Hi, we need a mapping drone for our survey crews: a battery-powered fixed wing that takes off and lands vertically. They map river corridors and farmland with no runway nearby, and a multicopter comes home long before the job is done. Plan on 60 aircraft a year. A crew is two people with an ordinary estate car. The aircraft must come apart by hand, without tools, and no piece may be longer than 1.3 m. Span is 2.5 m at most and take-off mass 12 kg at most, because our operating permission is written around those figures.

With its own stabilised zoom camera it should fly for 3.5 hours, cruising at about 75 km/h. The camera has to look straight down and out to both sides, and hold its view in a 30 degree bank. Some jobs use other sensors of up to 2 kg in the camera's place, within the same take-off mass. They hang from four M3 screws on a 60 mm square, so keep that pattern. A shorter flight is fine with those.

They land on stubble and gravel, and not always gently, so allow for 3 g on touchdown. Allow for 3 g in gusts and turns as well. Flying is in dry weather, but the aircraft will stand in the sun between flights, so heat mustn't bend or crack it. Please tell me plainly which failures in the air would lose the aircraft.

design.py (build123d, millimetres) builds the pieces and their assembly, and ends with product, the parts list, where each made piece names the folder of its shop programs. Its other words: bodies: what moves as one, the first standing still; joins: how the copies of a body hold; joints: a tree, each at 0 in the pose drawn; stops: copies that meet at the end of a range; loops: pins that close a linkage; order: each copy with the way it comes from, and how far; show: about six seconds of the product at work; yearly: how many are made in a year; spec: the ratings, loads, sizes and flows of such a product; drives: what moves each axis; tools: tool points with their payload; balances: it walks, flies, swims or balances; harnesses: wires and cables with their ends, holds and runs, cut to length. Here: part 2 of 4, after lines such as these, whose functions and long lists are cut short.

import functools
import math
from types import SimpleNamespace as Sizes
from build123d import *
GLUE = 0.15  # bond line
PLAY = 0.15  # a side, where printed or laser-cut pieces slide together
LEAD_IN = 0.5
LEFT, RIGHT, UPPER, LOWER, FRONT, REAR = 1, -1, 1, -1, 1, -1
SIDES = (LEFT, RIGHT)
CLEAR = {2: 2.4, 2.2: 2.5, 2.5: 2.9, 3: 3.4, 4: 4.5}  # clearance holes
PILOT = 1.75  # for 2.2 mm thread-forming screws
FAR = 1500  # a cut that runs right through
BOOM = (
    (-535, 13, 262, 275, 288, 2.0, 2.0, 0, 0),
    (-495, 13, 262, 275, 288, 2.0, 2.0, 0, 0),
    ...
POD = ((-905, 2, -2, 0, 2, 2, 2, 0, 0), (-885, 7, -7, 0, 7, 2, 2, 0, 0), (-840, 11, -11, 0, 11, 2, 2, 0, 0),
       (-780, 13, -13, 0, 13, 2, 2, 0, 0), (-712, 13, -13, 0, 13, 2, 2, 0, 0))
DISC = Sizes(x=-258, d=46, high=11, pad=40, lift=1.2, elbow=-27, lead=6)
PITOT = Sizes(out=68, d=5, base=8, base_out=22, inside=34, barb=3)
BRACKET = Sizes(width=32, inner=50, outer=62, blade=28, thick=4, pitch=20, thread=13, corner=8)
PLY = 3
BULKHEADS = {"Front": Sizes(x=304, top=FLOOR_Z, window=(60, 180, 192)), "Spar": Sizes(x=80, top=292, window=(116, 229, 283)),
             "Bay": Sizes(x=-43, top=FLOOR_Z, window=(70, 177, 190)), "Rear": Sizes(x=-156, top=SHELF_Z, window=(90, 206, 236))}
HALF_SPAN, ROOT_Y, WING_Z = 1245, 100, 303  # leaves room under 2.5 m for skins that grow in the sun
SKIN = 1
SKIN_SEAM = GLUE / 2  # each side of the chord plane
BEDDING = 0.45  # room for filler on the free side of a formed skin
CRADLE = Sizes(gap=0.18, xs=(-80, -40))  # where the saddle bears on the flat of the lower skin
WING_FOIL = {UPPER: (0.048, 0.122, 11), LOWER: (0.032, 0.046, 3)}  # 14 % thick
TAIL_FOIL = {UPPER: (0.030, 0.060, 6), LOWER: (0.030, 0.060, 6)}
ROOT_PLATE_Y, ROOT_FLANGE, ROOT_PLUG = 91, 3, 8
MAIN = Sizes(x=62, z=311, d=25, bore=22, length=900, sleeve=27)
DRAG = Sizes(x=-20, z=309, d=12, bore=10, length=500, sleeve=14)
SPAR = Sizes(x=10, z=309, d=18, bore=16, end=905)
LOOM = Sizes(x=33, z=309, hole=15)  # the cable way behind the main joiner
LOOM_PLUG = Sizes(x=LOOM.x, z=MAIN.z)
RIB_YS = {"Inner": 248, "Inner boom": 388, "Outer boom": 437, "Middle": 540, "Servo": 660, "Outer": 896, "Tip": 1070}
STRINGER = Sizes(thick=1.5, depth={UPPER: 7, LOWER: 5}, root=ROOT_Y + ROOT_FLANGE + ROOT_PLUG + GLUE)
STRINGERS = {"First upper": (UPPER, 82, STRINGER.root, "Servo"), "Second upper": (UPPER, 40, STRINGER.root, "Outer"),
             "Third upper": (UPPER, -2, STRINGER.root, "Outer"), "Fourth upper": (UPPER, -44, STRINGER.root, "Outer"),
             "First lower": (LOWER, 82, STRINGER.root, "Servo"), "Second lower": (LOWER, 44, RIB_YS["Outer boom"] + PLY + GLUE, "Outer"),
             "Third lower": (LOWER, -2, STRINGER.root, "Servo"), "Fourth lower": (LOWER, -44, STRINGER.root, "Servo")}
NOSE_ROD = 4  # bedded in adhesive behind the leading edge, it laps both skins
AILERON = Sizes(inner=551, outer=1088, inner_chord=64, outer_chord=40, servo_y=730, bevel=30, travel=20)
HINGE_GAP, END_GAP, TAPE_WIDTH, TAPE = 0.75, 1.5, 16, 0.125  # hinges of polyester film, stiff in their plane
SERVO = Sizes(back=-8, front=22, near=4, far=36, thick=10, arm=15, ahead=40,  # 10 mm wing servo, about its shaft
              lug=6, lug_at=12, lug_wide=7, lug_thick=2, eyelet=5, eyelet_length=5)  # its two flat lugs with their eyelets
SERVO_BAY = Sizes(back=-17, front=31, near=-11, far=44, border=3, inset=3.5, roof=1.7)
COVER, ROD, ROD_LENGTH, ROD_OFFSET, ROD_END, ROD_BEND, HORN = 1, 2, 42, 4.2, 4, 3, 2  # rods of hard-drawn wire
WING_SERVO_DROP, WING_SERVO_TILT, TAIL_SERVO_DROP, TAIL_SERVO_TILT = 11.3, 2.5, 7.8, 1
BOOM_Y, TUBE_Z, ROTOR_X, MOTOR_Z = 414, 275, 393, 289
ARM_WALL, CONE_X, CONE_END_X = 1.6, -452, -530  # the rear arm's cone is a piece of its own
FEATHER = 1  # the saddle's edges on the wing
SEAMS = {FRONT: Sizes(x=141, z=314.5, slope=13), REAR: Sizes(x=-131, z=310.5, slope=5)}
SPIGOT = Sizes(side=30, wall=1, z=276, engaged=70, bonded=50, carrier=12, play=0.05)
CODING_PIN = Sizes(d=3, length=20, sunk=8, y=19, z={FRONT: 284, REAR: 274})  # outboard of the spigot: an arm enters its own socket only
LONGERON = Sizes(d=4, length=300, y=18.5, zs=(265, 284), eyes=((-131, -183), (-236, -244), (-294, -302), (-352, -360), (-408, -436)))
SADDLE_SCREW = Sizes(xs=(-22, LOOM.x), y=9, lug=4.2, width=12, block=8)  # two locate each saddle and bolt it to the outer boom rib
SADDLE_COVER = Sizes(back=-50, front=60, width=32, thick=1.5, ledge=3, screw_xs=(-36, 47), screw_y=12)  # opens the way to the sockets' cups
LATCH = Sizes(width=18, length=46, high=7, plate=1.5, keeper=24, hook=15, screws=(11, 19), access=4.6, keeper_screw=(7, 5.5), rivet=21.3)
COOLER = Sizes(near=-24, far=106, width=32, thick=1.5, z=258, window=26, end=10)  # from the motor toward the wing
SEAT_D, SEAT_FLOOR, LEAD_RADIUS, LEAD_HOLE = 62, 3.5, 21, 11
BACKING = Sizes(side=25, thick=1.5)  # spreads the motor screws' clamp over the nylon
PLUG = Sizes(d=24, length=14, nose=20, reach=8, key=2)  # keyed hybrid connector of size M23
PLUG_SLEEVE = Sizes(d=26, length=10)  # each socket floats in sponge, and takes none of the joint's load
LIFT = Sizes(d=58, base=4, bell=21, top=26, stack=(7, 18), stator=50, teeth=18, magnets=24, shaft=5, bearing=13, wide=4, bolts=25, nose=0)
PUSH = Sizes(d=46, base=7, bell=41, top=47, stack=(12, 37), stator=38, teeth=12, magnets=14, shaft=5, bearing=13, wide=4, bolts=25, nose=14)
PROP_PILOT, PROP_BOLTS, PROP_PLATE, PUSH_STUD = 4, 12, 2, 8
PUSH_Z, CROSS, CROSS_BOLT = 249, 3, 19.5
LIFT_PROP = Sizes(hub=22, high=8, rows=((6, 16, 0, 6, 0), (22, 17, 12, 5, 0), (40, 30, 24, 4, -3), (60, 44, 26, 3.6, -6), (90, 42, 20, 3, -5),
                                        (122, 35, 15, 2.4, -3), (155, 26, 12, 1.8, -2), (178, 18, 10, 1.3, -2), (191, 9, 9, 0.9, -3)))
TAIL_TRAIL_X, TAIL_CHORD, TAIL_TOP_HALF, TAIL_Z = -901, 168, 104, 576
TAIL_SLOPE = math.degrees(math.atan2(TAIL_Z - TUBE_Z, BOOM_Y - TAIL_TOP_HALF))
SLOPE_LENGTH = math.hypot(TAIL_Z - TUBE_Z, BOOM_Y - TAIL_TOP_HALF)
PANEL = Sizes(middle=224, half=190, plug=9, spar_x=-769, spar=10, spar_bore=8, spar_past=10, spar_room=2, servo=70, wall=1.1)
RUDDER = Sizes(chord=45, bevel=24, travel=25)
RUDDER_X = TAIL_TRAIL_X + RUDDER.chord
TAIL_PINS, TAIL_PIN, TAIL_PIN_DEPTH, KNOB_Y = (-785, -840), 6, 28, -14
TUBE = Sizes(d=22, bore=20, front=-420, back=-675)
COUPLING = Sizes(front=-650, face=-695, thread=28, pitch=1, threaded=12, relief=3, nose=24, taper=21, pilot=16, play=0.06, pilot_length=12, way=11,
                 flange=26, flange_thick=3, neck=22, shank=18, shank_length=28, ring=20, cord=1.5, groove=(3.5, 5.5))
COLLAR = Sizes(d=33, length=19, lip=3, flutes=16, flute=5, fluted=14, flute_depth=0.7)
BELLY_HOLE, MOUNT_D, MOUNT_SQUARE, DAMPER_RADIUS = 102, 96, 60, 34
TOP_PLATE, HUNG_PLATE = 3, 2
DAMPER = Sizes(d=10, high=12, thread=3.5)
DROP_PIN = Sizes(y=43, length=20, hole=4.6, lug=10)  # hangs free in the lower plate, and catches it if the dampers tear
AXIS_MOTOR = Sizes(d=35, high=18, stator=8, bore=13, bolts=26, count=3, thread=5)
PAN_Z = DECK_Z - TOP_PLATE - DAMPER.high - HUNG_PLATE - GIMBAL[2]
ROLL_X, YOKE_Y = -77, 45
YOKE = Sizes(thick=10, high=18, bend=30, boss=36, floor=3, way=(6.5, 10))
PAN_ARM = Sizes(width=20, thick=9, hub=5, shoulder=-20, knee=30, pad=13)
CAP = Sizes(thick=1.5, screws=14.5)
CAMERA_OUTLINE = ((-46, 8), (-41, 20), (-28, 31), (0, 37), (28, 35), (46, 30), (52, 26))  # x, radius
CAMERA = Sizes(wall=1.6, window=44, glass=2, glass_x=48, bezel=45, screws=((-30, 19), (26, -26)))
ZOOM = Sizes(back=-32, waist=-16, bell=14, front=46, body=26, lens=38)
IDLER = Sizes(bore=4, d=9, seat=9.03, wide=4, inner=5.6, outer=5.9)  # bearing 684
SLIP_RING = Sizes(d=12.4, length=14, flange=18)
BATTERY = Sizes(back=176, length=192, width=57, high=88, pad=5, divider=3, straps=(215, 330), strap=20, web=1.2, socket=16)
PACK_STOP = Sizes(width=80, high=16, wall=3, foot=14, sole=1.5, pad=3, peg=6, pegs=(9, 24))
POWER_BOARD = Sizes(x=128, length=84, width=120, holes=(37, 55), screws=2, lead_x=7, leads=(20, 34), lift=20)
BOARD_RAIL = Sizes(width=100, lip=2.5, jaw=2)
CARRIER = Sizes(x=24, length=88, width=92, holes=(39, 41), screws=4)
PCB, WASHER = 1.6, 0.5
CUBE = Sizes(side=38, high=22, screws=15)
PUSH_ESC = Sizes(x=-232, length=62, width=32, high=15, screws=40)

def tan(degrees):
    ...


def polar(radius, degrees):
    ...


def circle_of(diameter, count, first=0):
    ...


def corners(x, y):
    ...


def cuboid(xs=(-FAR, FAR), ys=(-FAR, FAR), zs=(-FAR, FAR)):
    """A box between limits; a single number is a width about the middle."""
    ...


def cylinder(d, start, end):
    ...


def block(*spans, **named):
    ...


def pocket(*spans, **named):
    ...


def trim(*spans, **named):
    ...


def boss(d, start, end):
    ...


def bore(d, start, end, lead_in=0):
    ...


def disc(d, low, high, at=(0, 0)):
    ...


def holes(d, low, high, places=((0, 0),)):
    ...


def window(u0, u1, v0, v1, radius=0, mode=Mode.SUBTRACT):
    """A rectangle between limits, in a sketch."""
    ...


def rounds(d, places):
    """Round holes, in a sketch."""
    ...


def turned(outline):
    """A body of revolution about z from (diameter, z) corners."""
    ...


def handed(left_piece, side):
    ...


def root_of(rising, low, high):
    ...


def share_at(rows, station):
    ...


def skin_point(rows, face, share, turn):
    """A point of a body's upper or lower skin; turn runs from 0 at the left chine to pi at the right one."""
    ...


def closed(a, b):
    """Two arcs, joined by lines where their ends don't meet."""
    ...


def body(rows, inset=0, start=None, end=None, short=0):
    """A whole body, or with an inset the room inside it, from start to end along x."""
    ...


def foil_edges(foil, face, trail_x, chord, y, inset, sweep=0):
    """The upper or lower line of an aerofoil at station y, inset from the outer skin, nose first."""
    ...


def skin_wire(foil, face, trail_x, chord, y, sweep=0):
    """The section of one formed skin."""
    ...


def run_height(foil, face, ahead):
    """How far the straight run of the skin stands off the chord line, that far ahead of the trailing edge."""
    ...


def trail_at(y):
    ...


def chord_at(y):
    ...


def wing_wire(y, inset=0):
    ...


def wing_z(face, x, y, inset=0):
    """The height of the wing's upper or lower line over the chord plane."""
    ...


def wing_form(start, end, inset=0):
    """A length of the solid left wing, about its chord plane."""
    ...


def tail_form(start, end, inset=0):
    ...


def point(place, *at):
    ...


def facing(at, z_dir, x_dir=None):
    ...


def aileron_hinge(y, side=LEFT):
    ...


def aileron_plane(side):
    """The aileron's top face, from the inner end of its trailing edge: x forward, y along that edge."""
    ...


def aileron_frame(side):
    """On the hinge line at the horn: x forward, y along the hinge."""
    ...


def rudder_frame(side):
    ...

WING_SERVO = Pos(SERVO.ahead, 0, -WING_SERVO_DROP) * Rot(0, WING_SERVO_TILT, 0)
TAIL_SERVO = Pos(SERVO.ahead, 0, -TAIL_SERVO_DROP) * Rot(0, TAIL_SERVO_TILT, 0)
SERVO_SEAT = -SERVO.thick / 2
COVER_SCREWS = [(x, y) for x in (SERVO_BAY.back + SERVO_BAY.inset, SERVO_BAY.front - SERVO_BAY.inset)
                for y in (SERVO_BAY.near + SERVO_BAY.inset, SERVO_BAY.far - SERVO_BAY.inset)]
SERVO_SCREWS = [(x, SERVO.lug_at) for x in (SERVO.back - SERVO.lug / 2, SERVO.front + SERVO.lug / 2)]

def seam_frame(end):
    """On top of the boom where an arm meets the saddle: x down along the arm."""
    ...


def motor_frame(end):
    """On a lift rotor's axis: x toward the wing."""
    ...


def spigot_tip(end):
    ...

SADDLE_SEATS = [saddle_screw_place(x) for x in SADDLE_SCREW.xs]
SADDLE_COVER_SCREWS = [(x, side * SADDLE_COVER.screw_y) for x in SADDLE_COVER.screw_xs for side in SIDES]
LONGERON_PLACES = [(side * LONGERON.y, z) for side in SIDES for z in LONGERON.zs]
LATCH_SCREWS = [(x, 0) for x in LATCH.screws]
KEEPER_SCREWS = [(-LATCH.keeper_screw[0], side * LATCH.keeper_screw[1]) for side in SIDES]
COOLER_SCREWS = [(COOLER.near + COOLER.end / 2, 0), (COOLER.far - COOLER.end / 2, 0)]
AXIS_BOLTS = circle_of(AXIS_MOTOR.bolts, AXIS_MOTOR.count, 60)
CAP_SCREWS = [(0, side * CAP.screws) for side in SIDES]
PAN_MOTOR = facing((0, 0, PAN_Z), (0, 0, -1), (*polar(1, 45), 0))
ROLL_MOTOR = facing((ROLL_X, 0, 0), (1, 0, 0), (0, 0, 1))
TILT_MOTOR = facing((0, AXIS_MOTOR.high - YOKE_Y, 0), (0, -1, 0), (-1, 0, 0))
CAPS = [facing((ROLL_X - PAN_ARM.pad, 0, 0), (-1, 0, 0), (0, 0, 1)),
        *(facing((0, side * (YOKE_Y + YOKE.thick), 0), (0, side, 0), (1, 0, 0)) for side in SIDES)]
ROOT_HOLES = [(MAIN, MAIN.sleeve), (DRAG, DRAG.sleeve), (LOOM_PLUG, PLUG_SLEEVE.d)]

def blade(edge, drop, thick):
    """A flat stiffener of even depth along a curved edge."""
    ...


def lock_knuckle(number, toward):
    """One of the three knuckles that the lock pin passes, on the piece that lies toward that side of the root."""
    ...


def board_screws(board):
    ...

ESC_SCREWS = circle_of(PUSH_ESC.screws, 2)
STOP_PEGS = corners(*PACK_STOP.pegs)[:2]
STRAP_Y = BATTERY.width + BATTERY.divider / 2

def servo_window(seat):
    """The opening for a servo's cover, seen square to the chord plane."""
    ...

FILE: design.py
@functools.cache
def left_root_rib():
    face_y, back_y = ROOT_Y + ROOT_FLANGE, ROOT_Y + ROOT_FLANGE + ROOT_PLUG
    with BuildPart() as rib:
        extrude(Face(wing_wire(ROOT_Y)), ROOT_FLANGE, dir=(0, 1, 0))
        add(wing_form(face_y - 1, back_y, SKIN + GLUE))
        lock_knuckle(1, 1)
        for tube, d in (*ROOT_HOLES[:2], (LOOM_PLUG, PLUG.d)):
            bore(d + 2 * GLUE, (tube.x, back_y, tube.z - WING_Z), (tube.x, ROOT_Y, tube.z - WING_Z), LEAD_IN)
        bore(SPAR.d + 2 * GLUE, (SPAR.x, back_y, SPAR.z - WING_Z), (SPAR.x, face_y, SPAR.z - WING_Z), LEAD_IN)
        with BuildSketch(Plane.XZ.offset(-back_y)):
            window(MAIN.x + 20, MAIN.x + 78, -5, 15, 6, Mode.ADD)
        extrude(amount=ROOT_PLUG + 1, mode=Mode.SUBTRACT)
    return rib.part


def make_root_rib(side):
    return handed(left_root_rib(), side)


def stringer_edge(face, x, y):
    return face * min(face * wing_z(face, x + side * STRINGER.thick / 2, y, SKIN + GLUE / 2) for side in SIDES)


def make_stringer(name):
    face, x, start, last = STRINGERS[name]
    stations = [start + (RIB_YS[last] + PLY - start) * k / 8 for k in range(9)]
    return blade([(y, stringer_edge(face, x, y)) for y in stations], face * STRINGER.depth[face], STRINGER.thick)


def nose_rod_x(y):
    return trail_at(y) + chord_at(y) - SKIN - NOSE_ROD / 2 - GLUE


def make_nose_rod():
    stations = [STRINGER.root + 1 + (RIB_YS["Tip"] - STRINGER.root - 2) * k / 16 for k in range(17)]
    with BuildPart() as rod:
        with BuildLine() as path:
            Spline(*[(nose_rod_x(y), y) for y in stations])
        with BuildSketch(Plane(path.line @ 0, z_dir=path.line % 0)):
            Circle(NOSE_ROD / 2)
        sweep(path=path.line)
    return rod.part


def make_saddle_block():  # bonded to the outer boom rib and the lower skin
    s = SADDLE_SCREW
    with BuildPart() as hard_point:
        block(s.width, (-s.width / 2, RIB_YS["Outer boom"] - BOOM_Y - s.y - GLUE), (0, s.block))
        bore(4, (0, 0, 0), (0, 0, s.block))
    return hard_point.part


def make_rib(name):
    y = RIB_YS[name]
    outline = Plane.XZ.offset(-y - PLY).to_local_coords(wing_wire(y + PLY, SKIN + GLUE))
    ways = [(tube, tube.sleeve + 0.2) for tube in (MAIN, DRAG) if y < tube.length / 2]
    ways += [(SPAR, SPAR.d + 0.2)] * (y < SPAR.end) + [(LOOM, LOOM.hole)] * (y < AILERON.inner)
    with BuildPart() as rib:
        with BuildSketch():
            make_face(outline.edges())
            window(-FAR, aileron_hinge(y).X + HINGE_GAP + PLY + GLUE if y > AILERON.inner else trail_at(y) + 22, -FAR, FAR)
            for tube, d in ways:
                rounds(d, [(tube.x, tube.z - WING_Z)])
            for face, x, start, last in STRINGERS.values():
                if start < y <= RIB_YS[last]:
                    floor = stringer_edge(face, x, y + PLY) - face * (STRINGER.depth[face] + GLUE)
                    window(x - STRINGER.thick / 2 - 0.1, x + STRINGER.thick / 2 + 0.1, floor, face * FAR)
            if y < SPAR.end:
                window(nose_rod_x(y + PLY) - NOSE_ROD / 2 - 0.3, FAR, -FAR, FAR)
            if BOOM_Y + 50 < y < AILERON.servo_y:  # way for the servo's lead
                with Locations((DRAG.x - 2, SPAR.z - WING_Z)):
                    SlotOverall(26, 10, mode=Mode.SUBTRACT)
        extrude(amount=PLY)
    return rib.part


def web_heights(foil, chord):
    return [face * (run_height(foil, face, chord + HINGE_GAP) - SKIN - GLUE / 2) for face in (LOWER, UPPER)]


def web(foil, length, first_chord, last_chord):
    """The strip that closes the skins ahead of a control surface."""
    (low, high), (far_low, far_high) = web_heights(foil, first_chord), web_heights(foil, last_chord)
    with BuildPart() as strip:
        with BuildSketch():
            Polygon((0, low), (length, far_low), (length, far_high), (0, high), align=None)
        extrude(amount=PLY)
    return strip.part


HINGE_LENGTH = (aileron_hinge(AILERON.outer) - aileron_hinge(AILERON.inner)).length


def make_wing_web():
    return web(WING_FOIL, HINGE_LENGTH, AILERON.inner_chord, AILERON.outer_chord)


AILERON_NOSE = [aileron_plane(LEFT).to_local_coords(aileron_hinge(y)) - Vector(HINGE_GAP, 0, 0) for y in (AILERON.inner, AILERON.outer)]
AILERON_ENDS = (AILERON_NOSE[0].Y + END_GAP, AILERON_NOSE[1].Y - END_GAP)
AILERON_WEDGE = WING_FOIL[UPPER][2] + WING_FOIL[LOWER][2]
AILERON_STOCK = AILERON.inner_chord + 4
EDGE = run_height(WING_FOIL, UPPER, 0) + run_height(WING_FOIL, LOWER, 0)
AILERON_SECTION = [(0, 0), (0, -EDGE), (AILERON_STOCK, -EDGE - AILERON_STOCK * tan(AILERON_WEDGE)), (AILERON_STOCK, 0)]


def make_aileron(side):
    along = (AILERON_NOSE[1] - AILERON_NOSE[0]).normalized()
    ahead, down = polar(1, -AILERON.bevel)
    with BuildPart() as aileron:
        with BuildSketch(Plane.XZ.offset(-AILERON_ENDS[1])):
            Polygon(*AILERON_SECTION, align=None)
        extrude(amount=AILERON_ENDS[1] - AILERON_ENDS[0])
        split(bisect_by=Plane(AILERON_NOSE[0], z_dir=along.cross(Vector(0, 0, ahead)) + Vector(0, 0, down)), keep=Keep.BOTTOM)
    return handed(aileron.part, side)


def hinge_strip(length):
    with BuildPart() as strip:
        with BuildSketch():
            Rectangle(TAPE_WIDTH, length - 2 * END_GAP - 1)
        extrude(amount=TAPE)
    return strip.part


def make_aileron_hinge():
    return hinge_strip(HINGE_LENGTH)


def sleeve_stop(tube):
    """Closes a wing sleeve, and keeps the joiner in the middle."""
    with BuildPart() as stop:
        disc(tube.d, 0, PLY)
        holes(3, 0, PLY)
    return stop.part


def make_main_sleeve_stop():
    return sleeve_stop(MAIN)


def make_rear_sleeve_stop():
    return sleeve_stop(DRAG)


def make_tube(d, bore_d, length):
    with BuildPart() as tube:
        with BuildSketch():
            Circle(d / 2)
            if bore_d:
                Circle(bore_d / 2, mode=Mode.SUBTRACT)
        extrude(amount=length)
        chamfer(tube.edges().filter_by(GeomType.CIRCLE).group_by(SortBy.RADIUS)[-1], 0.3)
    return tube.part


# ---------------------------------------------------------------- servos and linkages

def servo_lugs(play=0):
    """The limits of the lugs along x and y."""
    reach, half = SERVO.lug + play, SERVO.lug_wide / 2 + play
    return (SERVO.back - reach, SERVO.front + reach), (SERVO.lug_at - half, SERVO.lug_at + half)


def servo_frame(room):
    """A frame bonded to the lower skin; the servo is screwed into its pocket under the cover."""
    bay, top = SERVO_BAY, SERVO.thick / 2 + 2 * PLAY
    with BuildPart() as frame:
        block((bay.back - bay.border, bay.front + bay.border), (bay.near - bay.border, bay.far + bay.border), (SERVO_SEAT - 5, SERVO_SEAT + 2))
        block((bay.back, bay.front), (bay.near, bay.far), (SERVO_SEAT, top + bay.roof))
        add(room, mode=Mode.INTERSECT)
        pocket((bay.back - 0.3, bay.front + 0.3), (bay.near - 0.3, bay.far + 0.3), (-FAR, SERVO_SEAT))
        pocket((SERVO.back - PLAY, SERVO.front + PLAY), (SERVO.near - PLAY, SERVO.far + PLAY), (-FAR, top))
        pocket(*servo_lugs(PLAY), (-FAR, SERVO.eyelet_length / 2))  # seats for the eyelets
        pocket((-10, 10), (-4, SERVO.near), (-FAR, top))  # well for the arm
        pocket((0, 14), (SERVO.far, bay.far + 0.3), (-FAR, top))  # open toward the cover: the servo goes in with its plug on
        pocket((0, 14), (SERVO.far, FAR), (SERVO_SEAT + 2, top))  # way for the lead
        holes(PILOT, SERVO_SEAT, top + 2, COVER_SCREWS + SERVO_SCREWS)
    return frame.part


def make_wing_servo_frame(side):
    room = wing_form(AILERON.servo_y - 30, AILERON.servo_y + 70, SKIN + GLUE)
    return handed(servo_frame((aileron_frame(LEFT) * WING_SERVO).inverse() * room), side)


def make_tail_servo_frame(side):
    return handed(servo_frame((rudder_frame(LEFT) * TAIL_SERVO).inverse() * tail_form(0, PANEL.half, SKIN + GLUE)), side)


def make_servo_cover():
    with BuildPart() as cover:
        with BuildSketch():
            window(SERVO_BAY.back, SERVO_BAY.front, SERVO_BAY.near, SERVO_BAY.far, 3, Mode.ADD)
            SlotOverall(24, 4, mode=Mode.SUBTRACT)
            rounds(CLEAR[2.2], COVER_SCREWS)
        extrude(amount=COVER)
    return cover.part


def make_servo():
    with BuildPart() as case:
        block((SERVO.back, SERVO.front), (SERVO.near, SERVO.far), SERVO.thick)
        chamfer(case.edges().filter_by(Axis.Y), 0.8)
        block(*servo_lugs(), SERVO.lug_thick)
        for at in SERVO_SCREWS:
            disc(SERVO.eyelet, -SERVO.eyelet_length / 2, SERVO.eyelet_length / 2, at)
        holes(CLEAR[2.2], -SERVO.thick, SERVO.thick, SERVO_SCREWS)
        bore(5.05, (0, SERVO.near, 0), (0, SERVO.near + 8, 0))
    return case.part


def make_servo_arm():
    with BuildPart() as arm:
        with BuildSketch(Plane.XZ):
            Circle(3.8)
            with Locations((0, -SERVO.arm / 2)):
                SlotCenterToCenter(SERVO.arm, 5, rotation=90)
            rounds(ROD + 0.05, [(0, -SERVO.arm)])
        extrude(amount=HORN / 2, both=True)
        boss(5, (0, 0, 0), (0, SERVO.near + 8, 0))
    return arm.part


def horn(foil, chord, drop):
    """A horn about the hinge line, its foot on the surface's lower face."""
    eye = (SERVO.ahead - ROD_LENGTH, -drop - SERVO.arm)
    face = lambda x, off=0: (x, -run_height(foil, UPPER, chord) - run_height(foil, LOWER, chord + x) - GLUE - off)
    toe, heel = -9, -27
    with BuildPart() as lever:
        with BuildSketch(Plane.XZ):
            Polygon(face(toe), face(heel), face(heel, 1.2), face(toe, 1.2), align=None)
        extrude(amount=6, both=True)
        with BuildSketch(Plane.XZ):
            Polygon(face(toe, 1), face(heel + 2, 1), (eye[0] - 1, eye[1] - 2.8), (eye[0] + 2, eye[1] + 2), align=None)
            with Locations(eye):
                Circle(3.2)
            rounds(ROD + 0.2, [eye])
        extrude(amount=HORN / 2, both=True)
    return lever.part


def make_aileron_horn():
    return horn(WING_FOIL, aileron_hinge(AILERON.servo_y).X - trail_at(AILERON.servo_y), WING_SERVO_DROP)


def make_ruddervator_horn():
    return horn(TAIL_FOIL, RUDDER.chord, TAIL_SERVO_DROP)


def make_pushrod():
    with BuildPart() as rod:
        with BuildLine() as path:
            FilletPolyline((0, ROD_END), (0, -ROD_OFFSET), (-ROD_LENGTH, -ROD_OFFSET), (-ROD_LENGTH, ROD_END), radius=ROD_BEND)
        with BuildSketch(Plane.XZ.offset(-ROD_END)):
            Circle(ROD / 2)
        sweep(path=path.line)
    return rod.part


# ---------------------------------------------------------------- booms

def latch_pad(end, near, far, screws):
    """A flat seat on top of the boom for a latch or its keeper."""
    frame = seam_frame(end)
    add(frame * cuboid((near, far), LATCH.width + 1, (-5, 0)))
    add(frame * cuboid((near - 1, far + 1), LATCH.width + 3, (0, 10)), mode=Mode.SUBTRACT)
    add([frame * cylinder(PILOT, (*at, 1), (*at, -5.6)) for at in screws], mode=Mode.SUBTRACT)


def spigot_socket(mouth, floor, play):
    side = SPIGOT.side + 2 * play
    pocket((mouth, floor), side, (SPIGOT.z - side / 2, SPIGOT.z + side / 2))
    inward = math.copysign(LEAD_IN, floor - mouth)
    rims = [Plane((x, 0, SPIGOT.z), (0, 1, 0), (1, 0, 0)) * Wire.make_rect(s, s) for x, s in ((mouth, side + 2 * LEAD_IN), (mouth + inward, side))]
    add(Solid.make_loft(rims, True), mode=Mode.SUBTRACT)


def fairing_edge(end):
    """Seen from above: where the saddle ends on top of the wing, with an edge thick enough to print."""
    spots = []
    for turn in map(math.radians, range(45, 136, 10)):
        on_boom_at = lambda x: skin_point(BOOM, UPPER, share_at(BOOM, x), turn)
        y = on_boom_at(SEAMS[end].x)[1]
        line = foil_edges(WING_FOIL, UPPER, trail_at(BOOM_Y + y), chord_at(BOOM_Y + y), y, -BEDDING)[end == REAR]
        at = lambda share: line @ (share if end == FRONT else 1 - share)
        spots.append(Vector(at(root_of(lambda share: WING_Z + at(share).Z + FEATHER - on_boom_at(at(share).X)[2], 0, 0.7)).X, y, WING_Z))
    return Edge.make_spline(spots)


@functools.cache
def left_saddle():
    back, front = SEAMS[REAR].x, SEAMS[FRONT].x
    chamber = (spigot_tip(REAR) + PLUG_SLEEVE.length, spigot_tip(FRONT) - PLUG_SLEEVE.length)
    cover, screw, floor = SADDLE_COVER, SADDLE_SCREW, COOLER.z + SADDLE_COVER.thick
    room = body(BOOM, ARM_WALL + 0.4, back + 3, front - 3) & cuboid(zs=(0, WING_Z - 13))
    cores = [*(cuboid((chamber[end == FRONT], end * FAR), SPIGOT.side + 3.4) for end in (FRONT, REAR)),
             cuboid(ys=cover.width + 4, zs=(0, floor + 2.5)), *(cylinder(6, (*at, 0), (*at, floor + 6.5)) for at in SADDLE_COVER_SCREWS)]
    lugs = [seat * cuboid(screw.width, (screw.y - screw.width / 2, 30), (-screw.lug, 3)) for seat in SADDLE_SEATS]
    wing = lambda grow: Pos(0, -BOOM_Y, WING_Z) * wing_form(BOOM_Y - 40, BOOM_Y + 40, -grow)
    with BuildPart() as saddle:
        add(body(BOOM, 0, back - 10, front + 10))
        for end in (FRONT, REAR):
            latch_pad(end, -LATCH.keeper - 1, 5, KEEPER_SCREWS)
        trim((back, front))
        add(wing(BEDDING) - [cuboid(CRADLE.xs, zs=(0, WING_Z)), *lugs], mode=Mode.SUBTRACT)
        add(wing(CRADLE.gap), mode=Mode.SUBTRACT)
        extrude(Face(closed(fairing_edge(FRONT), fairing_edge(REAR))), 40, dir=(0, 0, 1), mode=Mode.SUBTRACT)
        add(room - cores, mode=Mode.SUBTRACT)
        add(cuboid(chamber, 40, (SPIGOT.z, WING_Z)) - lugs, mode=Mode.SUBTRACT)
        for seat in SADDLE_SEATS:
            bore(3.2, point(seat, 0, screw.y, -screw.lug), point(seat, 0, screw.y, 0))
        for end in (FRONT, REAR):
            seam, pin = SEAMS[end].x, (CODING_PIN.y, CODING_PIN.z[end])
            spigot_socket(seam, spigot_tip(end) - end * 0.5, SPIGOT.play)
            bore(PLUG_SLEEVE.d + 0.1, (spigot_tip(end) - end * 0.5, 0, SPIGOT.z), (chamber[end == FRONT], 0, SPIGOT.z), LEAD_IN)
            bore(CLEAR[CODING_PIN.d], (seam, *pin), (seam - end * CODING_PIN.length, *pin), LEAD_IN)
        pocket((cover.back - 0.3, cover.front + 0.3), cover.width + 0.6, (0, floor))
        opening = cuboid((cover.back + cover.ledge, cover.front - cover.ledge), cover.width - 2 * cover.ledge, (0, floor + 4))
        add(opening - cores[3:], mode=Mode.SUBTRACT)
        holes(PILOT, 0, floor + 8, SADDLE_COVER_SCREWS)
    return saddle.part


def make_saddle(side):
    return handed(left_saddle(), side)


def make_saddle_cover():
    c = SADDLE_COVER
    with BuildPart() as cover:
        with BuildSketch():
            window(c.back, c.front, -c.width / 2, c.width / 2, 2, Mode.ADD)
            rounds(CLEAR[2.2], SADDLE_COVER_SCREWS)
        extrude(amount=c.thick)
    return cover.part


def make_arm(end):
    seam, motor = SEAMS[end].x, motor_frame(end)
    if end == FRONT:
        skin, room, tip = body(BOOM, 0, seam - 10), body(BOOM, ARM_WALL, seam + 3, BOOM[-1][0] - 10), FAR
    else:
        skin, room, tip = body(BOOM, 0, CONE_X - 10, seam + 10), body(BOOM, ARM_WALL, CONE_X + 3, seam - 3), CONE_X
    floor = COOLER.z + COOLER.thick
    solid = [cuboid((seam, seam + end * (SPIGOT.bonded + 2)), SPIGOT.side + 3.4),
             motor * cylinder(SEAT_D + 2 * ARM_WALL, (0, 0, MOTOR_Z - SEAT_FLOOR), (0, 0, FAR)),
             motor * cuboid((COOLER.near - 2, COOLER.far + 2), COOLER.width + 4, (0, floor + 2.5)),
             *(motor * cylinder(6, (*at, 0), (*at, floor + 6.5)) for at in COOLER_SCREWS),
             cuboid((CONE_X, TUBE.front + 1.5), TUBE.d + 4),
             cuboid((seam, seam + end * (CODING_PIN.sunk + 2)), zs=(CODING_PIN.z[end] - 3, CODING_PIN.z[end] + 3))]
    if end == REAR:  # eyes for the longerons, each on a web to the wall
        solid += [part for y, z in LONGERON_PLACES for a, b in LONGERON.eyes
                  for part in (cylinder(LONGERON.d + 3, (a, y, z), (b, y, z)), cuboid((a, b), (y, 3 * y), (z - 1, z + 1)))]
    with BuildPart() as arm:
        add(skin)
        latch_pad(end, -5, LATCH.length, LATCH_SCREWS)
        trim((seam, tip))
        holes(SEAT_D, MOTOR_Z, MOTOR_Z + LIFT.top, [(end * ROTOR_X, 0)])
        add(room - solid, mode=Mode.SUBTRACT)
        spigot_socket(seam, seam + end * SPIGOT.bonded, GLUE)
        bore(SPIGOT.side - 5, (seam, 0, SPIGOT.z), (seam + end * (SPIGOT.bonded + 3), 0, SPIGOT.z))
        with Locations(motor):
            holes(CLEAR[3], MOTOR_Z - SEAT_FLOOR - 1, FAR, circle_of(LIFT.bolts, 4, 45))
            holes(LEAD_HOLE, MOTOR_Z - SEAT_FLOOR - 1, FAR, [(0, 0), (LEAD_RADIUS, 0)])
            pocket((COOLER.near - 0.3, COOLER.far + 0.3), COOLER.width + 0.6, (0, floor))
            pocket((COOLER.near + COOLER.end, COOLER.far - COOLER.end), COOLER.window, (0, floor + 4))
            holes(PILOT, 0, floor + 8, COOLER_SCREWS)
        for side in SIDES:
            pin = (side * CODING_PIN.y, CODING_PIN.z[end])
            bore(CODING_PIN.d + 0.1, (seam, *pin), (seam + end * CODING_PIN.sunk, *pin), 0.3)
        if end == REAR:
            for at in LONGERON_PLACES:
                bore(LONGERON.d + 2 * GLUE, (seam, *at), (seam - LONGERON.length - 1, *at), 0.3)
            bore(TUBE.d + 2 * GLUE, (CONE_X, 0, TUBE_Z), (TUBE.front, 0, TUBE_Z), LEAD_IN)
            bore(TUBE.bore - 2, (TUBE.front, 0, TUBE_Z), (TUBE.front + 2, 0, TUBE_Z))
    return arm.part


def make_arm_cone():
    with BuildPart() as cone:
        add(body(BOOM, 0, CONE_END_X, CONE_X))
        bore(TUBE.d + 2 * GLUE, (CONE_X, 0, TUBE_Z), (CONE_END_X, 0, TUBE_Z), LEAD_IN)
    return cone.part


def make_spigot():
    with BuildPart() as spigot:
        with BuildSketch():
            Rectangle(SPIGOT.side, SPIGOT.side)
            Rectangle(SPIGOT.side - 2 * SPIGOT.wall, SPIGOT.side - 2 * SPIGOT.wall, mode=Mode.SUBTRACT)
        extrude(amount=SPIGOT.engaged + SPIGOT.bonded - 2)
    return spigot.part


def make_plug_carrier():  # its tapered nose leads the spigot in
    inside = SPIGOT.side - 2 * SPIGOT.wall - 2 * GLUE
    with BuildPart() as carrier:
        block(SPIGOT.side - 0.2, SPIGOT.side - 0.2, (0, 2))
        chamfer(carrier.edges().group_by(Axis.Z)[0], 1)
        block(inside, inside, (2, SPIGOT.carrier))
        bore(PLUG.d + 2 * GLUE, (0, 0, 0), (0, 0, SPIGOT.carrier), LEAD_IN)
    return carrier.part


def make_plug(size):
    with BuildPart() as plug:
        turned([(0, -size.length), (size.d, -size.length), (size.d, 0), (size.nose, 0),
                (size.nose, size.reach - 1), (size.nose - 2, size.reach), (0, size.reach)])
        pocket(size.key + 0.2, ((size.nose - size.key) / 2 - 0.1, size.nose), (0, size.reach))
    return plug.part


def make_socket(size):
    with BuildPart() as socket:
        disc(size.d, 0, size.length)
        bore(size.nose + 0.2, (0, 0, 0), (0, 0, size.reach + 0.2), LEAD_IN)
        block(size.key, ((size.nose - size.key) / 2, size.nose / 2 + 0.5), (1, size.reach + 0.2))
    return socket.part


def make_cooling_plate():
    with BuildPart() as plate:
        with BuildSketch():
            window(COOLER.near, COOLER.far, -COOLER.width / 2, COOLER.width / 2, 2, Mode.ADD)
            rounds(CLEAR[2.2], COOLER_SCREWS)
            with Locations((8, 0)), GridLocations(8, 0, 5, 1):
                SlotOverall(16, 3, rotation=90, mode=Mode.SUBTRACT)
        extrude(amount=COOLER.thick)
    return plate.part


def make_backing_plate():
    with BuildPart() as plate:
        with BuildSketch():
            RectangleRounded(BACKING.side, BACKING.side, 3)
            rounds(CLEAR[3], circle_of(LIFT.bolts, 4, 45))
            rounds(LEAD_HOLE, [(0, 0)])
        extrude(amount=BACKING.thick)
    return plate.part

def make_draw_latch():
    """Base, lever and loop, closed; the loop lies behind the keeper's hook."""
    with BuildPart() as latch:
        with BuildSketch(Plane.XZ):
            Polygon((2, 0), (LATCH.length, 0), (LATCH.length, LATCH.high - 2), (LATCH.length - 8, LATCH.high), (2, LATCH.high), align=None)
        extrude(amount=LATCH.width / 2, both=True)
        fillet([e for e in latch.edges() if e.center().Z > LATCH.high - 1.5 and abs(e.center().Y) > 1], 1.2)
        pocket((4, LATCH.length - 1), LATCH.width - 3, (LATCH.plate, LATCH.high - 3))
        holes(LATCH.access, LATCH.plate, LATCH.high, LATCH_SCREWS)  # the screws pass through the shut lever
        with BuildSketch(Plane.XY.offset(LATCH.high - 3.2)):
            window(-LATCH.hook - 4, 5, -LATCH.width / 2 + 1.5, LATCH.width / 2 - 1.5, 2, Mode.ADD)
            window(-LATCH.hook, 0, -LATCH.width / 2 + 4, LATCH.width / 2 - 4)
        extrude(amount=1.6)
        holes(CLEAR[2.2], 0, LATCH.plate, LATCH_SCREWS)
    return latch.part


def make_latch_keeper():
    with BuildPart() as keeper:
        with BuildSketch():
            window(-LATCH.keeper, -1, -LATCH.width / 2, LATCH.width / 2, 2, Mode.ADD)
            rounds(CLEAR[2.2], KEEPER_SCREWS)
        extrude(amount=LATCH.plate)
        block((-LATCH.hook, -LATCH.hook + 3), LATCH.width - 9, (0, LATCH.high - 0.5))
        for side in SIDES:  # rivet heads
            disc(3.5, 0, LATCH.plate + 1, (-LATCH.rivet, side * LATCH.keeper_screw[1]))
        fillet(keeper.edges().filter_by(GeomType.CIRCLE).group_by(Axis.Z)[-1], 0.8)
    return keeper.part


# ---------------------------------------------------------------- drives

def bearing_heights(motor):
    return 1.5, motor.bell - 1 - motor.wide


def make_motor_base(motor):
    with BuildPart() as base:
        turned([(0, 0), (motor.d - 3, 0), (motor.d, 1.5), (motor.d, motor.base), (motor.bolts + 7, motor.base), (motor.bolts + 7, motor.stack[0] - 1),
                (motor.bearing + 4, motor.stack[0] - 1), (motor.bearing + 4, motor.bell - 1), (0, motor.bell - 1)])
        low, high = bearing_heights(motor)
        holes(motor.bearing - 2, 0, motor.bell)
        holes(motor.bearing, 0, low + motor.wide)
        holes(motor.bearing, high, motor.bell)
        holes(3, 0, motor.stack[0] - 1, circle_of(motor.bolts, 4, 45))
    return base.part


def make_motor_stator(motor):  # laminated teeth with their coils
    low, high = motor.stack
    yoke, tip = motor.stator * 0.29, motor.stator / 2
    coil = 2 * yoke * tan(180 / motor.teeth) - 0.6
    with BuildPart() as stator:
        with BuildSketch(Plane.XY.offset(low)):
            Circle(yoke)
            with PolarLocations((yoke + tip) / 2 - 1, motor.teeth):
                Rectangle(tip - yoke, coil)
            with PolarLocations(tip - 0.8, motor.teeth):
                Rectangle(1, coil + 2.4)
            Circle(motor.bearing / 2 + 2, mode=Mode.SUBTRACT)
        extrude(amount=high - low)
    return stator.part


def make_motor_bell(motor):
    """The steel ring with its magnets."""
    inside = motor.d / 2 - 1.5
    with BuildPart() as bell:
        with BuildSketch(Plane.XY.offset(motor.base + 0.8)):
            Circle(motor.d / 2)
            Circle(inside, mode=Mode.SUBTRACT)
        extrude(amount=motor.bell - motor.base - 0.8)
        with BuildSketch(Plane.XY.offset(motor.stack[0])):
            with PolarLocations(inside - 0.8, motor.magnets):
                Rectangle(2.2, 4.6 * inside / motor.magnets)
        extrude(amount=motor.stack[1] - motor.stack[0])
    return bell.part


def make_motor_hub(motor):
    """The bell's vented top with the shaft, its retaining collar and the propeller's seat."""
    seat, (low, high) = motor.top + motor.nose, bearing_heights(motor)
    shaft, collar = motor.shaft - 0.04, motor.shaft + 2
    stud = [(20, motor.top), (20, seat), (PUSH_STUD, seat), (PUSH_STUD, seat + 25), (0, seat + 25)] if motor.nose else \
        [(PROP_PILOT, seat), (PROP_PILOT, seat + 4), (0, seat + 4)]
    with BuildPart() as hub:
        turned([(0, 0.4), (collar, 0.4), (collar, low), (shaft, low), (shaft, high + motor.wide), (collar, high + motor.wide), (collar, motor.bell),
                (motor.d, motor.bell), (motor.d, motor.bell + 2), (motor.d - 8, motor.top), *stud])
        holes(motor.d / 8, motor.bell, motor.top, circle_of(motor.d * 0.66, 8))
        if not motor.nose:
            holes(3, motor.bell, motor.top, circle_of(PROP_BOLTS, 2))
    return hub.part


def make_ring(d, bore_d, high):
    with BuildPart() as ring:
        disc(d, 0, high)
        holes(bore_d, 0, high)
    return ring.part


def make_propeller(prop, turn):
    """Two blades that thrust along z; turn is 1 anticlockwise about z."""
    sections = []
    for radius, chord, pitch, thick, ahead in prop.rows:
        def at(along, up):
            y, z, _ = Vector(ahead + along * chord, up * thick).rotate(Axis.Z, pitch)
            return Vector(radius, turn * y, prop.high / 2 + z + radius / 100)
        back = Edge.make_bezier(at(0.5, 0), at(0.5, 0.8), at(0, 0.8), at(-0.5, 0))
        belly = Edge.make_bezier(at(0.5, 0), at(0.5, -0.6), at(0, -0.4), at(-0.5, 0))
        sections.append(Wire([back, belly]))
    with BuildPart() as propeller:
        disc(prop.hub, 0, prop.high)
        with PolarLocations(0, 2):
            add(Solid.make_loft(sections))
        if prop is LIFT_PROP:
            holes(PROP_PILOT + 0.05, 0, prop.high)
            holes(3.1, 0, prop.high, circle_of(PROP_BOLTS, 2))
        else:
            holes(PUSH_STUD + 0.1, 0, prop.high)
    return propeller.part


def make_propeller_plate():
    with BuildPart() as plate:
        with BuildSketch():
            Circle(LIFT_PROP.hub / 2)
            rounds(CLEAR[3], circle_of(PROP_BOLTS, 2))
            rounds(PROP_PILOT, [(0, 0)])
        extrude(amount=PROP_PLATE)
    return plate.part


def make_cross_mount():
    with BuildPart() as cross:
        with BuildSketch() as plan:
            for angle in (45, -45):
                SlotCenterToCenter(2 * math.hypot(CROSS_BOLT, CROSS_BOLT), 11, rotation=angle)
            fillet(plan.vertices().sort_by_distance((0, 0, 0))[:4], 6)
            rounds(CLEAR[4], corners(CROSS_BOLT, CROSS_BOLT))
            rounds(CLEAR[3], circle_of(PUSH.bolts, 4, 45))
            rounds(9, [(0, 0)])
        extrude(amount=CROSS)
    return cross.part


# ---------------------------------------------------------------- tail

def make_coupling_socket():
    """Bonded on the tail tube; z runs aft from its mouth."""
    c = COUPLING
    length, seat = c.front - c.face, c.front - TUBE.back
    relief = length - c.threaded
    with BuildPart() as socket:
        turned([(TUBE.d + 0.1, 0), (c.nose, 0), (c.thread, c.taper), (c.thread, relief - c.relief), (c.thread - 2, relief - c.relief), (c.thread - 2, relief),
                (c.thread, relief), (c.thread, length - 0.8), (c.thread - 1.6, length), (c.pilot + 1, length), (c.pilot, length - 0.5),
                (c.pilot, length - c.pilot_length - 0.5), (c.way, length - c.pilot_length - 0.5), (c.way, seat), (TUBE.d + 0.1, seat)])
    return socket.part


def make_coupling_spigot():
    """Bonded in the tail pod; z runs aft from the face of its flange."""
    c, neck = COUPLING, COUPLING.face - POD[-1][0]
    pilot, end = c.pilot - c.play, neck + c.shank_length
    with BuildPart() as spigot:
        turned([(c.way, -c.pilot_length), (pilot - 1, -c.pilot_length), (pilot, 0.5 - c.pilot_length), (pilot, 0), (c.flange, 0), (c.flange, c.flange_thick),
                (c.neck, c.flange_thick), (c.neck, c.groove[0]), (c.ring, c.groove[0]), (c.ring, c.groove[1]), (c.neck, c.groove[1]),
                (c.neck, neck), (c.shank, neck), (c.shank, end - 0.5), (c.shank - 1, end), (c.way, end)])
    return spigot.part


def make_collar_ring():  # squeezed under the collar's lip, it keeps the collar from shaking loose
    with BuildPart() as ring:
        Torus((COUPLING.ring + COUPLING.cord) / 2, COUPLING.cord / 2)
    return ring.part


FLUTES = circle_of(COLLAR.d + COLLAR.flute - 2 * COLLAR.flute_depth, COLLAR.flutes)


def make_tail_collar():
    """z runs aft from its threaded mouth."""
    c, depth = COUPLING, COLLAR.length - COLLAR.lip
    with BuildPart() as collar:
        turned([(c.thread, 0), (COLLAR.d - 2, 0), (COLLAR.d, 1), (COLLAR.d, COLLAR.length - 1), (COLLAR.d - 2, COLLAR.length),
                (c.neck + 0.3, COLLAR.length), (c.neck + 0.3, depth + LEAD_IN), (c.neck + 1.3, depth), (c.thread, depth)])
        holes(COLLAR.flute, COLLAR.length - COLLAR.fluted, COLLAR.length, FLUTES)
    return collar.part


def tail_skin(face):
    with BuildPart() as skin:
        extrude(Face(skin_wire(TAIL_FOIL, face, TAIL_TRAIL_X, TAIL_CHORD, 0)), PANEL.half - GLUE, both=True)
        trim((RUDDER_X + HINGE_GAP, FAR), zs=(face * SKIN_SEAM, face * FAR))
        if face == LOWER:
            extrude(servo_window(rudder_frame(LEFT) * TAIL_SERVO), 20, both=True, mode=Mode.SUBTRACT)
    return skin.part


def make_outer_tail_skin():
    return tail_skin(UPPER)


def make_inner_tail_skin(side):
    return handed(tail_skin(LOWER), side)


def make_tail_web():
    return web(TAIL_FOIL, 2 * (PANEL.half - GLUE), RUDDER.chord, RUDDER.chord)


def panel_plug(face_y, toward):
    """The tongue of a pod or top that enters the panel's skins."""
    return tail_form(*sorted((face_y - toward, face_y + toward * PANEL.plug)), SKIN + GLUE) & cuboid((RUDDER_X + HINGE_GAP + PLY + 0.5, FAR))


@functools.cache
def left_tail_pod():
    """About the panel's middle; the pod's axis lies at y = PANEL.middle."""
    axis, nose, face = Pos(0, PANEL.middle, 0), POD[-1][0], PANEL.half
    channel = (RUDDER_X + 12, PANEL.spar_x - PANEL.spar)
    with BuildPart() as pod:
        add(axis * Rot(90, 0, 0) * body(POD))
        add(tail_form(face, PANEL.middle))
        add(panel_plug(face, -1))
        add(axis * Rot(90, 0, 0) * body(POD, ARM_WALL, RUDDER_X - 15, nose - COUPLING.shank_length - 2), mode=Mode.SUBTRACT)
        add(tail_form(face - PANEL.plug - 1, PANEL.middle, 2.2) & cuboid(channel), mode=Mode.SUBTRACT)
        bore(COUPLING.shank + 2 * GLUE, (nose, PANEL.middle, 0), (nose - COUPLING.shank_length - 3, PANEL.middle, 0), LEAD_IN)
        bore(PANEL.spar + 2 * GLUE, (PANEL.spar_x, face - PANEL.plug, 0), (PANEL.spar_x, face + PANEL.spar_past + 0.5, 0), LEAD_IN)
    return pod.part


def make_tail_pod(side):
    return handed(left_tail_pod(), side)


KNOB_SEAT, KNOB_SCREW = 10.3, 10


def make_tail_top(side):
    """Half of the flat top with its knee, about the middle of the top's chord plane."""
    knee = Pos(0, TAIL_TOP_HALF, 0) * Rot(-TAIL_SLOPE, 0, 0)
    mitre = Plane((0, TAIL_TOP_HALF, 0), z_dir=(0, *polar(1, -TAIL_SLOPE / 2)))
    stub = SLOPE_LENGTH - PANEL.middle - PANEL.half

    def bent(start, end, inset):
        return tail_form(start, TAIL_TOP_HALF + 10, inset).split(mitre, Keep.BOTTOM) + (knee * tail_form(-10, end, inset)).split(mitre, Keep.TOP)

    cores = [cuboid((x - 5, x + 5), (0, TAIL_PIN_DEPTH + 3)) for x in TAIL_PINS] + [cuboid((PANEL.spar_x - 7, PANEL.spar_x + 7), (TAIL_TOP_HALF - 12, FAR))]
    with BuildPart() as top:
        add(bent(0.1, stub, 0))
        add(knee * panel_plug(stub, 1))
        add(bent(2, stub - 2, PANEL.wall) - cores, mode=Mode.SUBTRACT)
        add(knee * (tail_form(stub - 3, stub + PANEL.plug + 1, 2.2) & cuboid((RUDDER_X + 12, PANEL.spar_x - PANEL.spar))), mode=Mode.SUBTRACT)
        # The spar is bonded in the pod only, and slides here as the skins grow and shrink with heat
        bore(PANEL.spar + 2 * PLAY, *(point(knee, PANEL.spar_x, stub + y, 0) for y in (PANEL.plug, -PANEL.spar_past - PANEL.spar_room)), LEAD_IN)
        for x in TAIL_PINS:
            bore(TAIL_PIN + 0.2, (x, 0.1, 0), (x, TAIL_PIN_DEPTH + 0.5, 0), LEAD_IN)
        if side == RIGHT:  # seat and insert for the knob whose tip enters the front pin
            disc(9, TAIL_PIN / 2 + 1, KNOB_SEAT, (TAIL_PINS[0], -KNOB_Y))
            holes(4, KNOB_SEAT - 5, KNOB_SEAT, [(TAIL_PINS[0], -KNOB_Y)])
            holes(CLEAR[3], 0, KNOB_SEAT, [(TAIL_PINS[0], -KNOB_Y)])
    return handed(top.part, side)


def ruddervator_section():
    """As (x, z) about the hinge line's foot on the chord plane."""
    height = lambda x: run_height(TAIL_FOIL, UPPER, RUDDER.chord + x)
    chin = -HINGE_GAP - 2 * height(0) * tan(RUDDER.bevel)
    return [(-HINGE_GAP, height(-HINGE_GAP)), (-RUDDER.chord, height(-RUDDER.chord)), (-RUDDER.chord, -height(-RUDDER.chord)), (chin, -height(chin))]


def make_ruddervator():
    with BuildPart() as surface:
        with BuildSketch(Plane.XZ):
            Polygon(*ruddervator_section(), align=None)
        extrude(amount=PANEL.half - END_GAP, both=True)
    return surface.part


def make_ruddervator_hinge():
    return hinge_strip(2 * PANEL.half)


def make_tail_lock_pin():  # bonded in while the halves are mated and the knob is home, which lines its cross hole up
    with BuildPart() as pin:
        add(make_tube(TAIL_PIN, 0, 2 * TAIL_PIN_DEPTH))
        bore(CLEAR[3], *((0, side * TAIL_PIN, TAIL_PIN_DEPTH - KNOB_Y) for side in SIDES))
    return pin.part


def make_tail_knob():
    """About its shoulder."""
    with BuildPart() as knob:
        turned([(0, -KNOB_SCREW), (3, -KNOB_SCREW), (3, 0), (6, 0), (6, 4), (9, 4), (9, 8), (8, 9), (0, 9)])
    return knob.part


# ---------------------------------------------------------------- gimbal

DAMPER_PLACES = circle_of(2 * DAMPER_RADIUS, 4)
DROP_PINS = [(0, side * DROP_PIN.y) for side in SIDES]


def make_gimbal_top_plate():  # four M3 on a 60 mm square
    with BuildPart() as plate:
        with BuildSketch():
            Circle(MOUNT_D / 2)
            rounds(50, [(0, 0)])
            rounds(CLEAR[3], DAMPER_PLACES + corners(MOUNT_SQUARE / 2, MOUNT_SQUARE / 2))
            rounds(3, DROP_PINS)
        extrude(amount=TOP_PLATE)
    return plate.part


def make_gimbal_hung_plate():
    with BuildPart() as plate:
        with BuildSketch():
            Circle(AXIS_MOTOR.d / 2 + 1)
            for angle in (0, 90):
                SlotCenterToCenter(2 * DAMPER_RADIUS, 14, rotation=angle)
            SlotCenterToCenter(2 * DROP_PIN.y, DROP_PIN.lug, rotation=90)
            rounds(DROP_PIN.hole, DROP_PINS)
            rounds(SLIP_RING.d + 0.2, [(0, 0)])
            rounds(CLEAR[3], DAMPER_PLACES)
            rounds(CLEAR[2.5], [point(PAN_MOTOR, *at, 0)[:2] for at in AXIS_BOLTS])
        extrude(amount=HUNG_PLATE)
    return plate.part


def make_damper():
    with BuildPart() as damper:
        turned([(0, 0), (DAMPER.d, 0), (DAMPER.d, 3), (DAMPER.d - 2, DAMPER.high / 2), (DAMPER.d, DAMPER.high - 3), (DAMPER.d, DAMPER.high), (0, DAMPER.high)])
        holes(3, 0, DAMPER.thread)
        holes(3, DAMPER.high - DAMPER.thread, DAMPER.high)
    return damper.part


def make_gimbal_stator():
    m = AXIS_MOTOR
    with BuildPart() as stator:
        turned([(m.bore, 0), (m.d, 0), (m.d, m.stator), (m.bore + 5, m.stator), (m.bore + 5, m.high - 2), (m.bore, m.high - 2)])
        holes(2.5, 0, m.thread, AXIS_BOLTS)
    return stator.part


def make_gimbal_rotor():
    m = AXIS_MOTOR
    with BuildPart() as rotor:
        turned([(m.bore + 5.05, m.stator + 0.5), (m.d, m.stator + 0.5), (m.d, m.high - 0.5), (m.d - 1, m.high),
                (m.bore, m.high), (m.bore, m.high - 2), (m.bore + 5.05, m.high - 2)])
        holes(2.5, m.high - m.thread, m.high, AXIS_BOLTS)
    return rotor.part


def make_slip_ring():
    with BuildPart() as capsule:
        turned([(0, -HUNG_PLATE - 1.5), (SLIP_RING.flange, -HUNG_PLATE - 1.5), (SLIP_RING.flange, -HUNG_PLATE), (SLIP_RING.d, -HUNG_PLATE),
                (SLIP_RING.d, SLIP_RING.length), (6.05, SLIP_RING.length), (6.05, 2), (0, 2)])
    return capsule.part


def make_slip_ring_rotor():
    with BuildPart() as rotor:
        disc(6, 2, AXIS_MOTOR.high + PAN_ARM.hub)
    return rotor.part


def motor_screws(motor, face, outward):
    """Counterbored holes for a gimbal motor's screws, from its stator's back or its rotor's face."""
    for at in AXIS_BOLTS:
        bore(CLEAR[2.5], point(motor, *at, face), point(motor, *at, face + outward * YOKE.floor))
        bore(5.2, point(motor, *at, face + outward * YOKE.floor), point(motor, *at, face + outward * PAN_ARM.pad))


def cap_pilots(cap):
    for at in CAP_SCREWS:
        bore(PILOT, point(cap, *at, 0), point(cap, *at, -6.5))


CABLE_EYE = facing((-58, 0, 43.6), (-1, 0, -0.86))


def make_pan_arm():
    a, top, back = PAN_ARM, PAN_Z - AXIS_MOTOR.high, ROLL_X - PAN_ARM.pad
    with BuildPart() as arm:
        with BuildSketch(Plane.XZ) as side:
            Polygon((-8, top), (a.shoulder - 4, top), (back, a.knee + 3), (back, 0),
                    (ROLL_X, 0), (ROLL_X, a.knee), (a.shoulder + 2, top - a.thick), (-8, top - a.hub), align=None)
            fillet([v for v in side.vertices() if 1 < v.Y and v.X < -10], 12)
        extrude(amount=a.width / 2, both=True)
        chamfer([e for e in arm.edges() if abs(e.center().Y) > a.width / 2 - 0.1 and e.center().Z > 1 and e.center().X < -8.5], 2)
        boss(6.5, point(CABLE_EYE, 0, 0, -3), point(CABLE_EYE, 0, 0, 3))
        bore(3.1, point(CABLE_EYE, 0, 0, -3), point(CABLE_EYE, 0, 0, 3), LEAD_IN)
        disc(YOKE.boss, top - a.hub, top)
        boss(YOKE.boss, (back, 0, 0), (ROLL_X, 0, 0))
        holes(6 + 2 * GLUE, top - a.thick, top)
        motor_screws(PAN_MOTOR, AXIS_MOTOR.high, 1)
        motor_screws(ROLL_MOTOR, 0, -1)
        bore(AXIS_MOTOR.bore + 4, (back, 0, 0), (ROLL_X, 0, 0))
        pocket((back + 2, ROLL_X - 2), 9, (0, a.knee))  # cable way over the roll motor into its bore
        pocket((back + 2, ROLL_X + 4), 9, (a.knee - 9, a.knee + 1))
        cap_pilots(CAPS[0])
    return arm.part


def yoke_band(thick):
    """The yoke's U seen from above, of that thickness about its middle line."""
    back, half = ROLL_X + AXIS_MOTOR.high + YOKE.thick / 2, YOKE_Y + YOKE.thick / 2
    with BuildSketch() as band:
        for grow, mode in ((thick / 2, Mode.ADD), (-thick / 2, Mode.SUBTRACT)):
            RectangleRounded(2 * (grow - back), 2 * (half + grow), YOKE.bend + grow, mode=mode)
        window(0, FAR, -FAR, FAR)
    return band.sketch


def make_yoke():
    back, outer = ROLL_X + AXIS_MOTOR.high, YOKE_Y + YOKE.thick
    with BuildPart() as yoke:
        extrude(yoke_band(YOKE.thick - 0.6), YOKE.high / 2, both=True)
        fillet([e for e in yoke.edges() if abs(e.center().Z) > 1 and e.center().X < -1], 3)
        boss(YOKE.boss, (back, 0, 0), (back + YOKE.thick, 0, 0))
        for side in SIDES:
            boss(YOKE.boss, (0, side * YOKE_Y, 0), (0, side * outer, 0))
        channel = extrude(yoke_band(YOKE.way[0]), YOKE.way[1] / 2, both=True, mode=Mode.PRIVATE)
        add(channel & cuboid(ys=(-FAR, 0)), mode=Mode.SUBTRACT)
        bore(AXIS_MOTOR.bore + 3, (back, 0, 0), (back + YOKE.thick - 1.2, 0, 0))
        bore(AXIS_MOTOR.bore + 3, (0, -YOKE_Y, 0), (0, -outer, 0))
        motor_screws(ROLL_MOTOR * Rot(0, 0, 90), AXIS_MOTOR.high, 1)
        motor_screws(TILT_MOTOR, AXIS_MOTOR.high, 1)
        bore(IDLER.seat, (0, outer, 0), (0, YOKE_Y, 0), 0.3)  # reamed through: the bearing is bonded where the camera puts it
        for cap in CAPS[1:]:
            cap_pilots(cap)
    return yoke.part


def make_gimbal_cap():
    with BuildPart() as cap:
        turned([(0, 0), (YOKE.boss, 0), (YOKE.boss, 1), (YOKE.boss - 1, CAP.thick), (23, CAP.thick), (19, CAP.thick + 1.5), (0, CAP.thick + 1.5)])
        holes(CLEAR[2.2], 0, CAP.thick, CAP_SCREWS)
        holes(AXIS_MOTOR.bore + 3, 0, CAP.thick)
    return cap.part


def camera_form(inset):
    (back, heel), *middle, (front, lip) = CAMERA_OUTLINE
    points = [(back + inset, heel - inset / 2), *((x * (1 - inset / 46), r - inset) for x, r in middle), (front - 4 * inset, lip + 1.6 * inset)]
    with BuildPart() as form:
        with BuildSketch():
            with BuildLine():
                Spline(*(points[:-2] + points[-1:] if inset else points))
                Polyline(points[-1], (points[-1][0], 0), (points[0][0], 0), points[0])
            make_face()
        revolve(axis=Axis.X)
    return Rot(90, 0, 0) * form.part


def make_camera_shell(side):
    seat = AXIS_MOTOR.high - YOKE_Y
    solid = [cylinder(AXIS_MOTOR.d + 5, (0, seat + YOKE.floor, 0), (0, -FAR, 0)), cylinder(12, (0, 30, 0), (0, FAR, 0)),
             *(cylinder(7.5, (x, -9, z), (x, FAR, z)) for x, z in CAMERA.screws), *(cuboid((x - 1, x + 1), 18, (z, 2 * z)) for x, z in CAMERA.screws),
             cuboid((ZOOM.back - 2, ZOOM.back + 3), zs=16), cuboid((ZOOM.front - 10, ZOOM.front - 8), zs=24)]
    with BuildPart() as shell:
        add(camera_form(0))
        add((camera_form(0) & cuboid((CAMERA.bezel, CAMERA.bezel + 0.8))) - cylinder(2 * CAMERA_OUTLINE[-2][1] - 0.6, (0, 0, 0), (FAR, 0, 0)),
            mode=Mode.SUBTRACT)  # seam of the lens bezel
        boss(AXIS_MOTOR.d + 5, (0, -36, 0), (0, 36, 0))
        boss(AXIS_MOTOR.d, (0, 0, 0), (0, YOKE_Y - 1, 0))
        add(camera_form(CAMERA.wall) - solid, mode=Mode.SUBTRACT)
        trim(ys=(0, side * FAR))
        bore(CAMERA.window - 3, (ZOOM.front - 2, 0, 0), (FAR, 0, 0))
        bore(CAMERA.window + 2 * PLAY, (CAMERA.glass_x - 0.1, 0, 0), (CAMERA.glass_x + CAMERA.glass + 0.1, 0, 0))
        bore(ZOOM.lens + 0.1, (ZOOM.bell + 8, 0, 0), (ZOOM.front, 0, 0))
        pocket((ZOOM.back - 0.05, ZOOM.waist), ZOOM.body + 0.1, ZOOM.body + 0.1)
        if side == LEFT:
            bore(5, (0, YOKE_Y, 0), (0, YOKE_Y - 8.5, 0))
            for x, z in CAMERA.screws:
                bore(CLEAR[2.2], (x, 0, z), (x, FAR, z))
                bore(4.8, (x, 1.5, z), (x, FAR, z))
        else:
            bore(AXIS_MOTOR.d + 1.6, (0, seat, 0), (0, -FAR, 0))
            bore(AXIS_MOTOR.bore + 3, (0, seat, 0), (0, seat + YOKE.floor, 0))
            pocket((-AXIS_MOTOR.d / 2 - 3, -AXIS_MOTOR.bore / 2), (seat, seat + YOKE.floor), 9)  # way to the tilt motor's pads
            for at in AXIS_BOLTS:
                bore(CLEAR[2.5], point(TILT_MOTOR, *at, 0), point(TILT_MOTOR, *at, -YOKE.floor))
            for x, z in CAMERA.screws:
                bore(PILOT, (x, 0, z), (x, -7, z))
    return shell.part


def make_zoom_camera():
    with BuildPart() as camera:
        block((ZOOM.back, ZOOM.waist), ZOOM.body, ZOOM.body)
        boss(ZOOM.body - 4, (ZOOM.waist, 0, 0), (ZOOM.bell + 10, 0, 0))
        boss(ZOOM.lens, (ZOOM.bell + 10, 0, 0), (ZOOM.front, 0, 0))
    return camera.part


# ---------------------------------------------------------------- equipment

def make_board(board, hole, more_holes):
    with BuildPart() as bare:
        with BuildSketch():
            RectangleRounded(board.length, board.width, 3)
            rounds(3.2, board_screws(board))
            rounds(hole, more_holes)
        extrude(amount=PCB)
    return bare.part


CUBE_SCREWS = corners(CUBE.screws, CUBE.screws)


def make_power_board():
    return make_board(POWER_BOARD, 4.4, [(POWER_BOARD.lead_x, side * y) for side in SIDES for y in POWER_BOARD.leads])


def make_board_rail():
    """Bonded to the spar bulkhead, it holds the power board's rear edge; about that edge's underside."""
    r = BOARD_RAIL
    back = BULKHEADS["Spar"].x + PLY + GLUE - POWER_BOARD.x + POWER_BOARD.length / 2
    with BuildPart() as rail:
        block((back, r.lip), r.width, (-2 * r.jaw, PCB + r.jaw))
        pocket((-0.3, r.lip), r.width, (0, PCB + 0.2))
        chamfer(rail.edges().filter_by(Axis.Y).group_by(Axis.X)[-1].sort_by(Axis.Z)[1:3], LEAD_IN)
    return rail.part


def make_carrier_board():
    return make_board(CARRIER, 2.7, CUBE_SCREWS)


def make_flight_controller():  # the carrier's socket enters a recess in its base
    with BuildPart() as cube:
        block(CUBE.side, CUBE.side, (0, CUBE.high))
        chamfer(cube.edges().filter_by(Axis.Z), 3)
        chamfer(cube.edges().group_by(Axis.Z)[-1], 1)
        holes(2.5, 0, 6, CUBE_SCREWS)
    return cube.part


def make_case(length, width, high, fins=0, radius=2):
    """A bought unit in a plain or finned case."""
    with BuildPart() as case:
        with BuildSketch():
            RectangleRounded(length, width, radius)
        extrude(amount=high)
        if fins:
            with Locations((0, 0, high)), GridLocations(0, (width - 4) / fins, 1, fins):
                Box(length - 12, (width - 4) / fins / 2, 5, mode=Mode.SUBTRACT)
        else:
            fillet(case.edges().group_by(Axis.Z)[-1], radius * 0.6)
    return case.part


def make_pusher_controller():
    with BuildPart() as controller:
        add(make_unit(PUSH_ESC, 6))
        holes(3, 0, 6, ESC_SCREWS)
    return controller.part


def make_battery_stop():  # pegged and bonded to the tray
    s = PACK_STOP
    with BuildPart() as stop:
        block((0, s.wall), s.width, (0, s.high))
        block((0, s.foot), s.width, (0, s.sole))
        with BuildSketch(*(Plane.XZ.offset(k * (s.width - 2) / 6) for k in (-3, -1, 1, 3))):
            Polygon((s.wall, s.sole), (s.foot, s.sole), (s.wall, s.high - 2), align=None)
        extrude(amount=1, both=True)
        for at in STOP_PEGS:
            disc(s.peg, -PLY, 0, at)
        chamfer(stop.edges().group_by(Axis.Z)[0], LEAD_IN)
    return stop.part


def make_stop_pad():
    with BuildPart() as pad:
        with BuildSketch():
            window(-PACK_STOP.width / 2, PACK_STOP.width / 2, 2, PACK_STOP.high, 2, Mode.ADD)
        extrude(amount=PACK_STOP.pad)
    return pad.part


def make_battery_pad():
    with BuildPart() as pad:
        with BuildSketch():
            RectangleRounded(BATTERY.length - 6, 2 * BRACKET.inner, 5)
        extrude(amount=BATTERY.pad)
    return pad.part


def make_battery_divider():
    with BuildPart() as divider:
        with BuildSketch():
            Rectangle(BATTERY.length - 12, BATTERY.high - 4, align=(Align.CENTER, Align.MIN))
        extrude(amount=BATTERY.divider)
    return divider.part


def make_battery_strap():
    top = PLY + BATTERY.pad + BATTERY.high
    with BuildPart() as strap:
        with BuildSketch(Plane.YZ):
            window(-STRAP_Y - BATTERY.web, STRAP_Y + BATTERY.web, -BATTERY.web, top + BATTERY.web, 2, Mode.ADD)
            window(-STRAP_Y, STRAP_Y, 0, top)
        extrude(amount=BATTERY.strap / 2, both=True)
    return strap.part


def make_pitot_tube():
    p = PITOT
    with BuildPart() as pitot:
        turned([(0, 8 - p.inside), (p.base, 8 - p.inside), (p.base, p.base_out), (p.d, p.base_out + 3),
                (p.d, p.out - 4), (2.4, p.out), (1.5, p.out), (1.5, 0), (0, 0)])
        for side in SIDES:
            disc(2, -p.inside, 8 - p.inside, (0, side * (p.barb - 0.4)))
    return pitot.part


def make_antenna_disc():
    with BuildPart() as antenna:
        disc(DISC.d, 0, DISC.high)
        fillet(antenna.edges().sort_by(Axis.Z)[-1], DISC.high - 4)
    return antenna.part
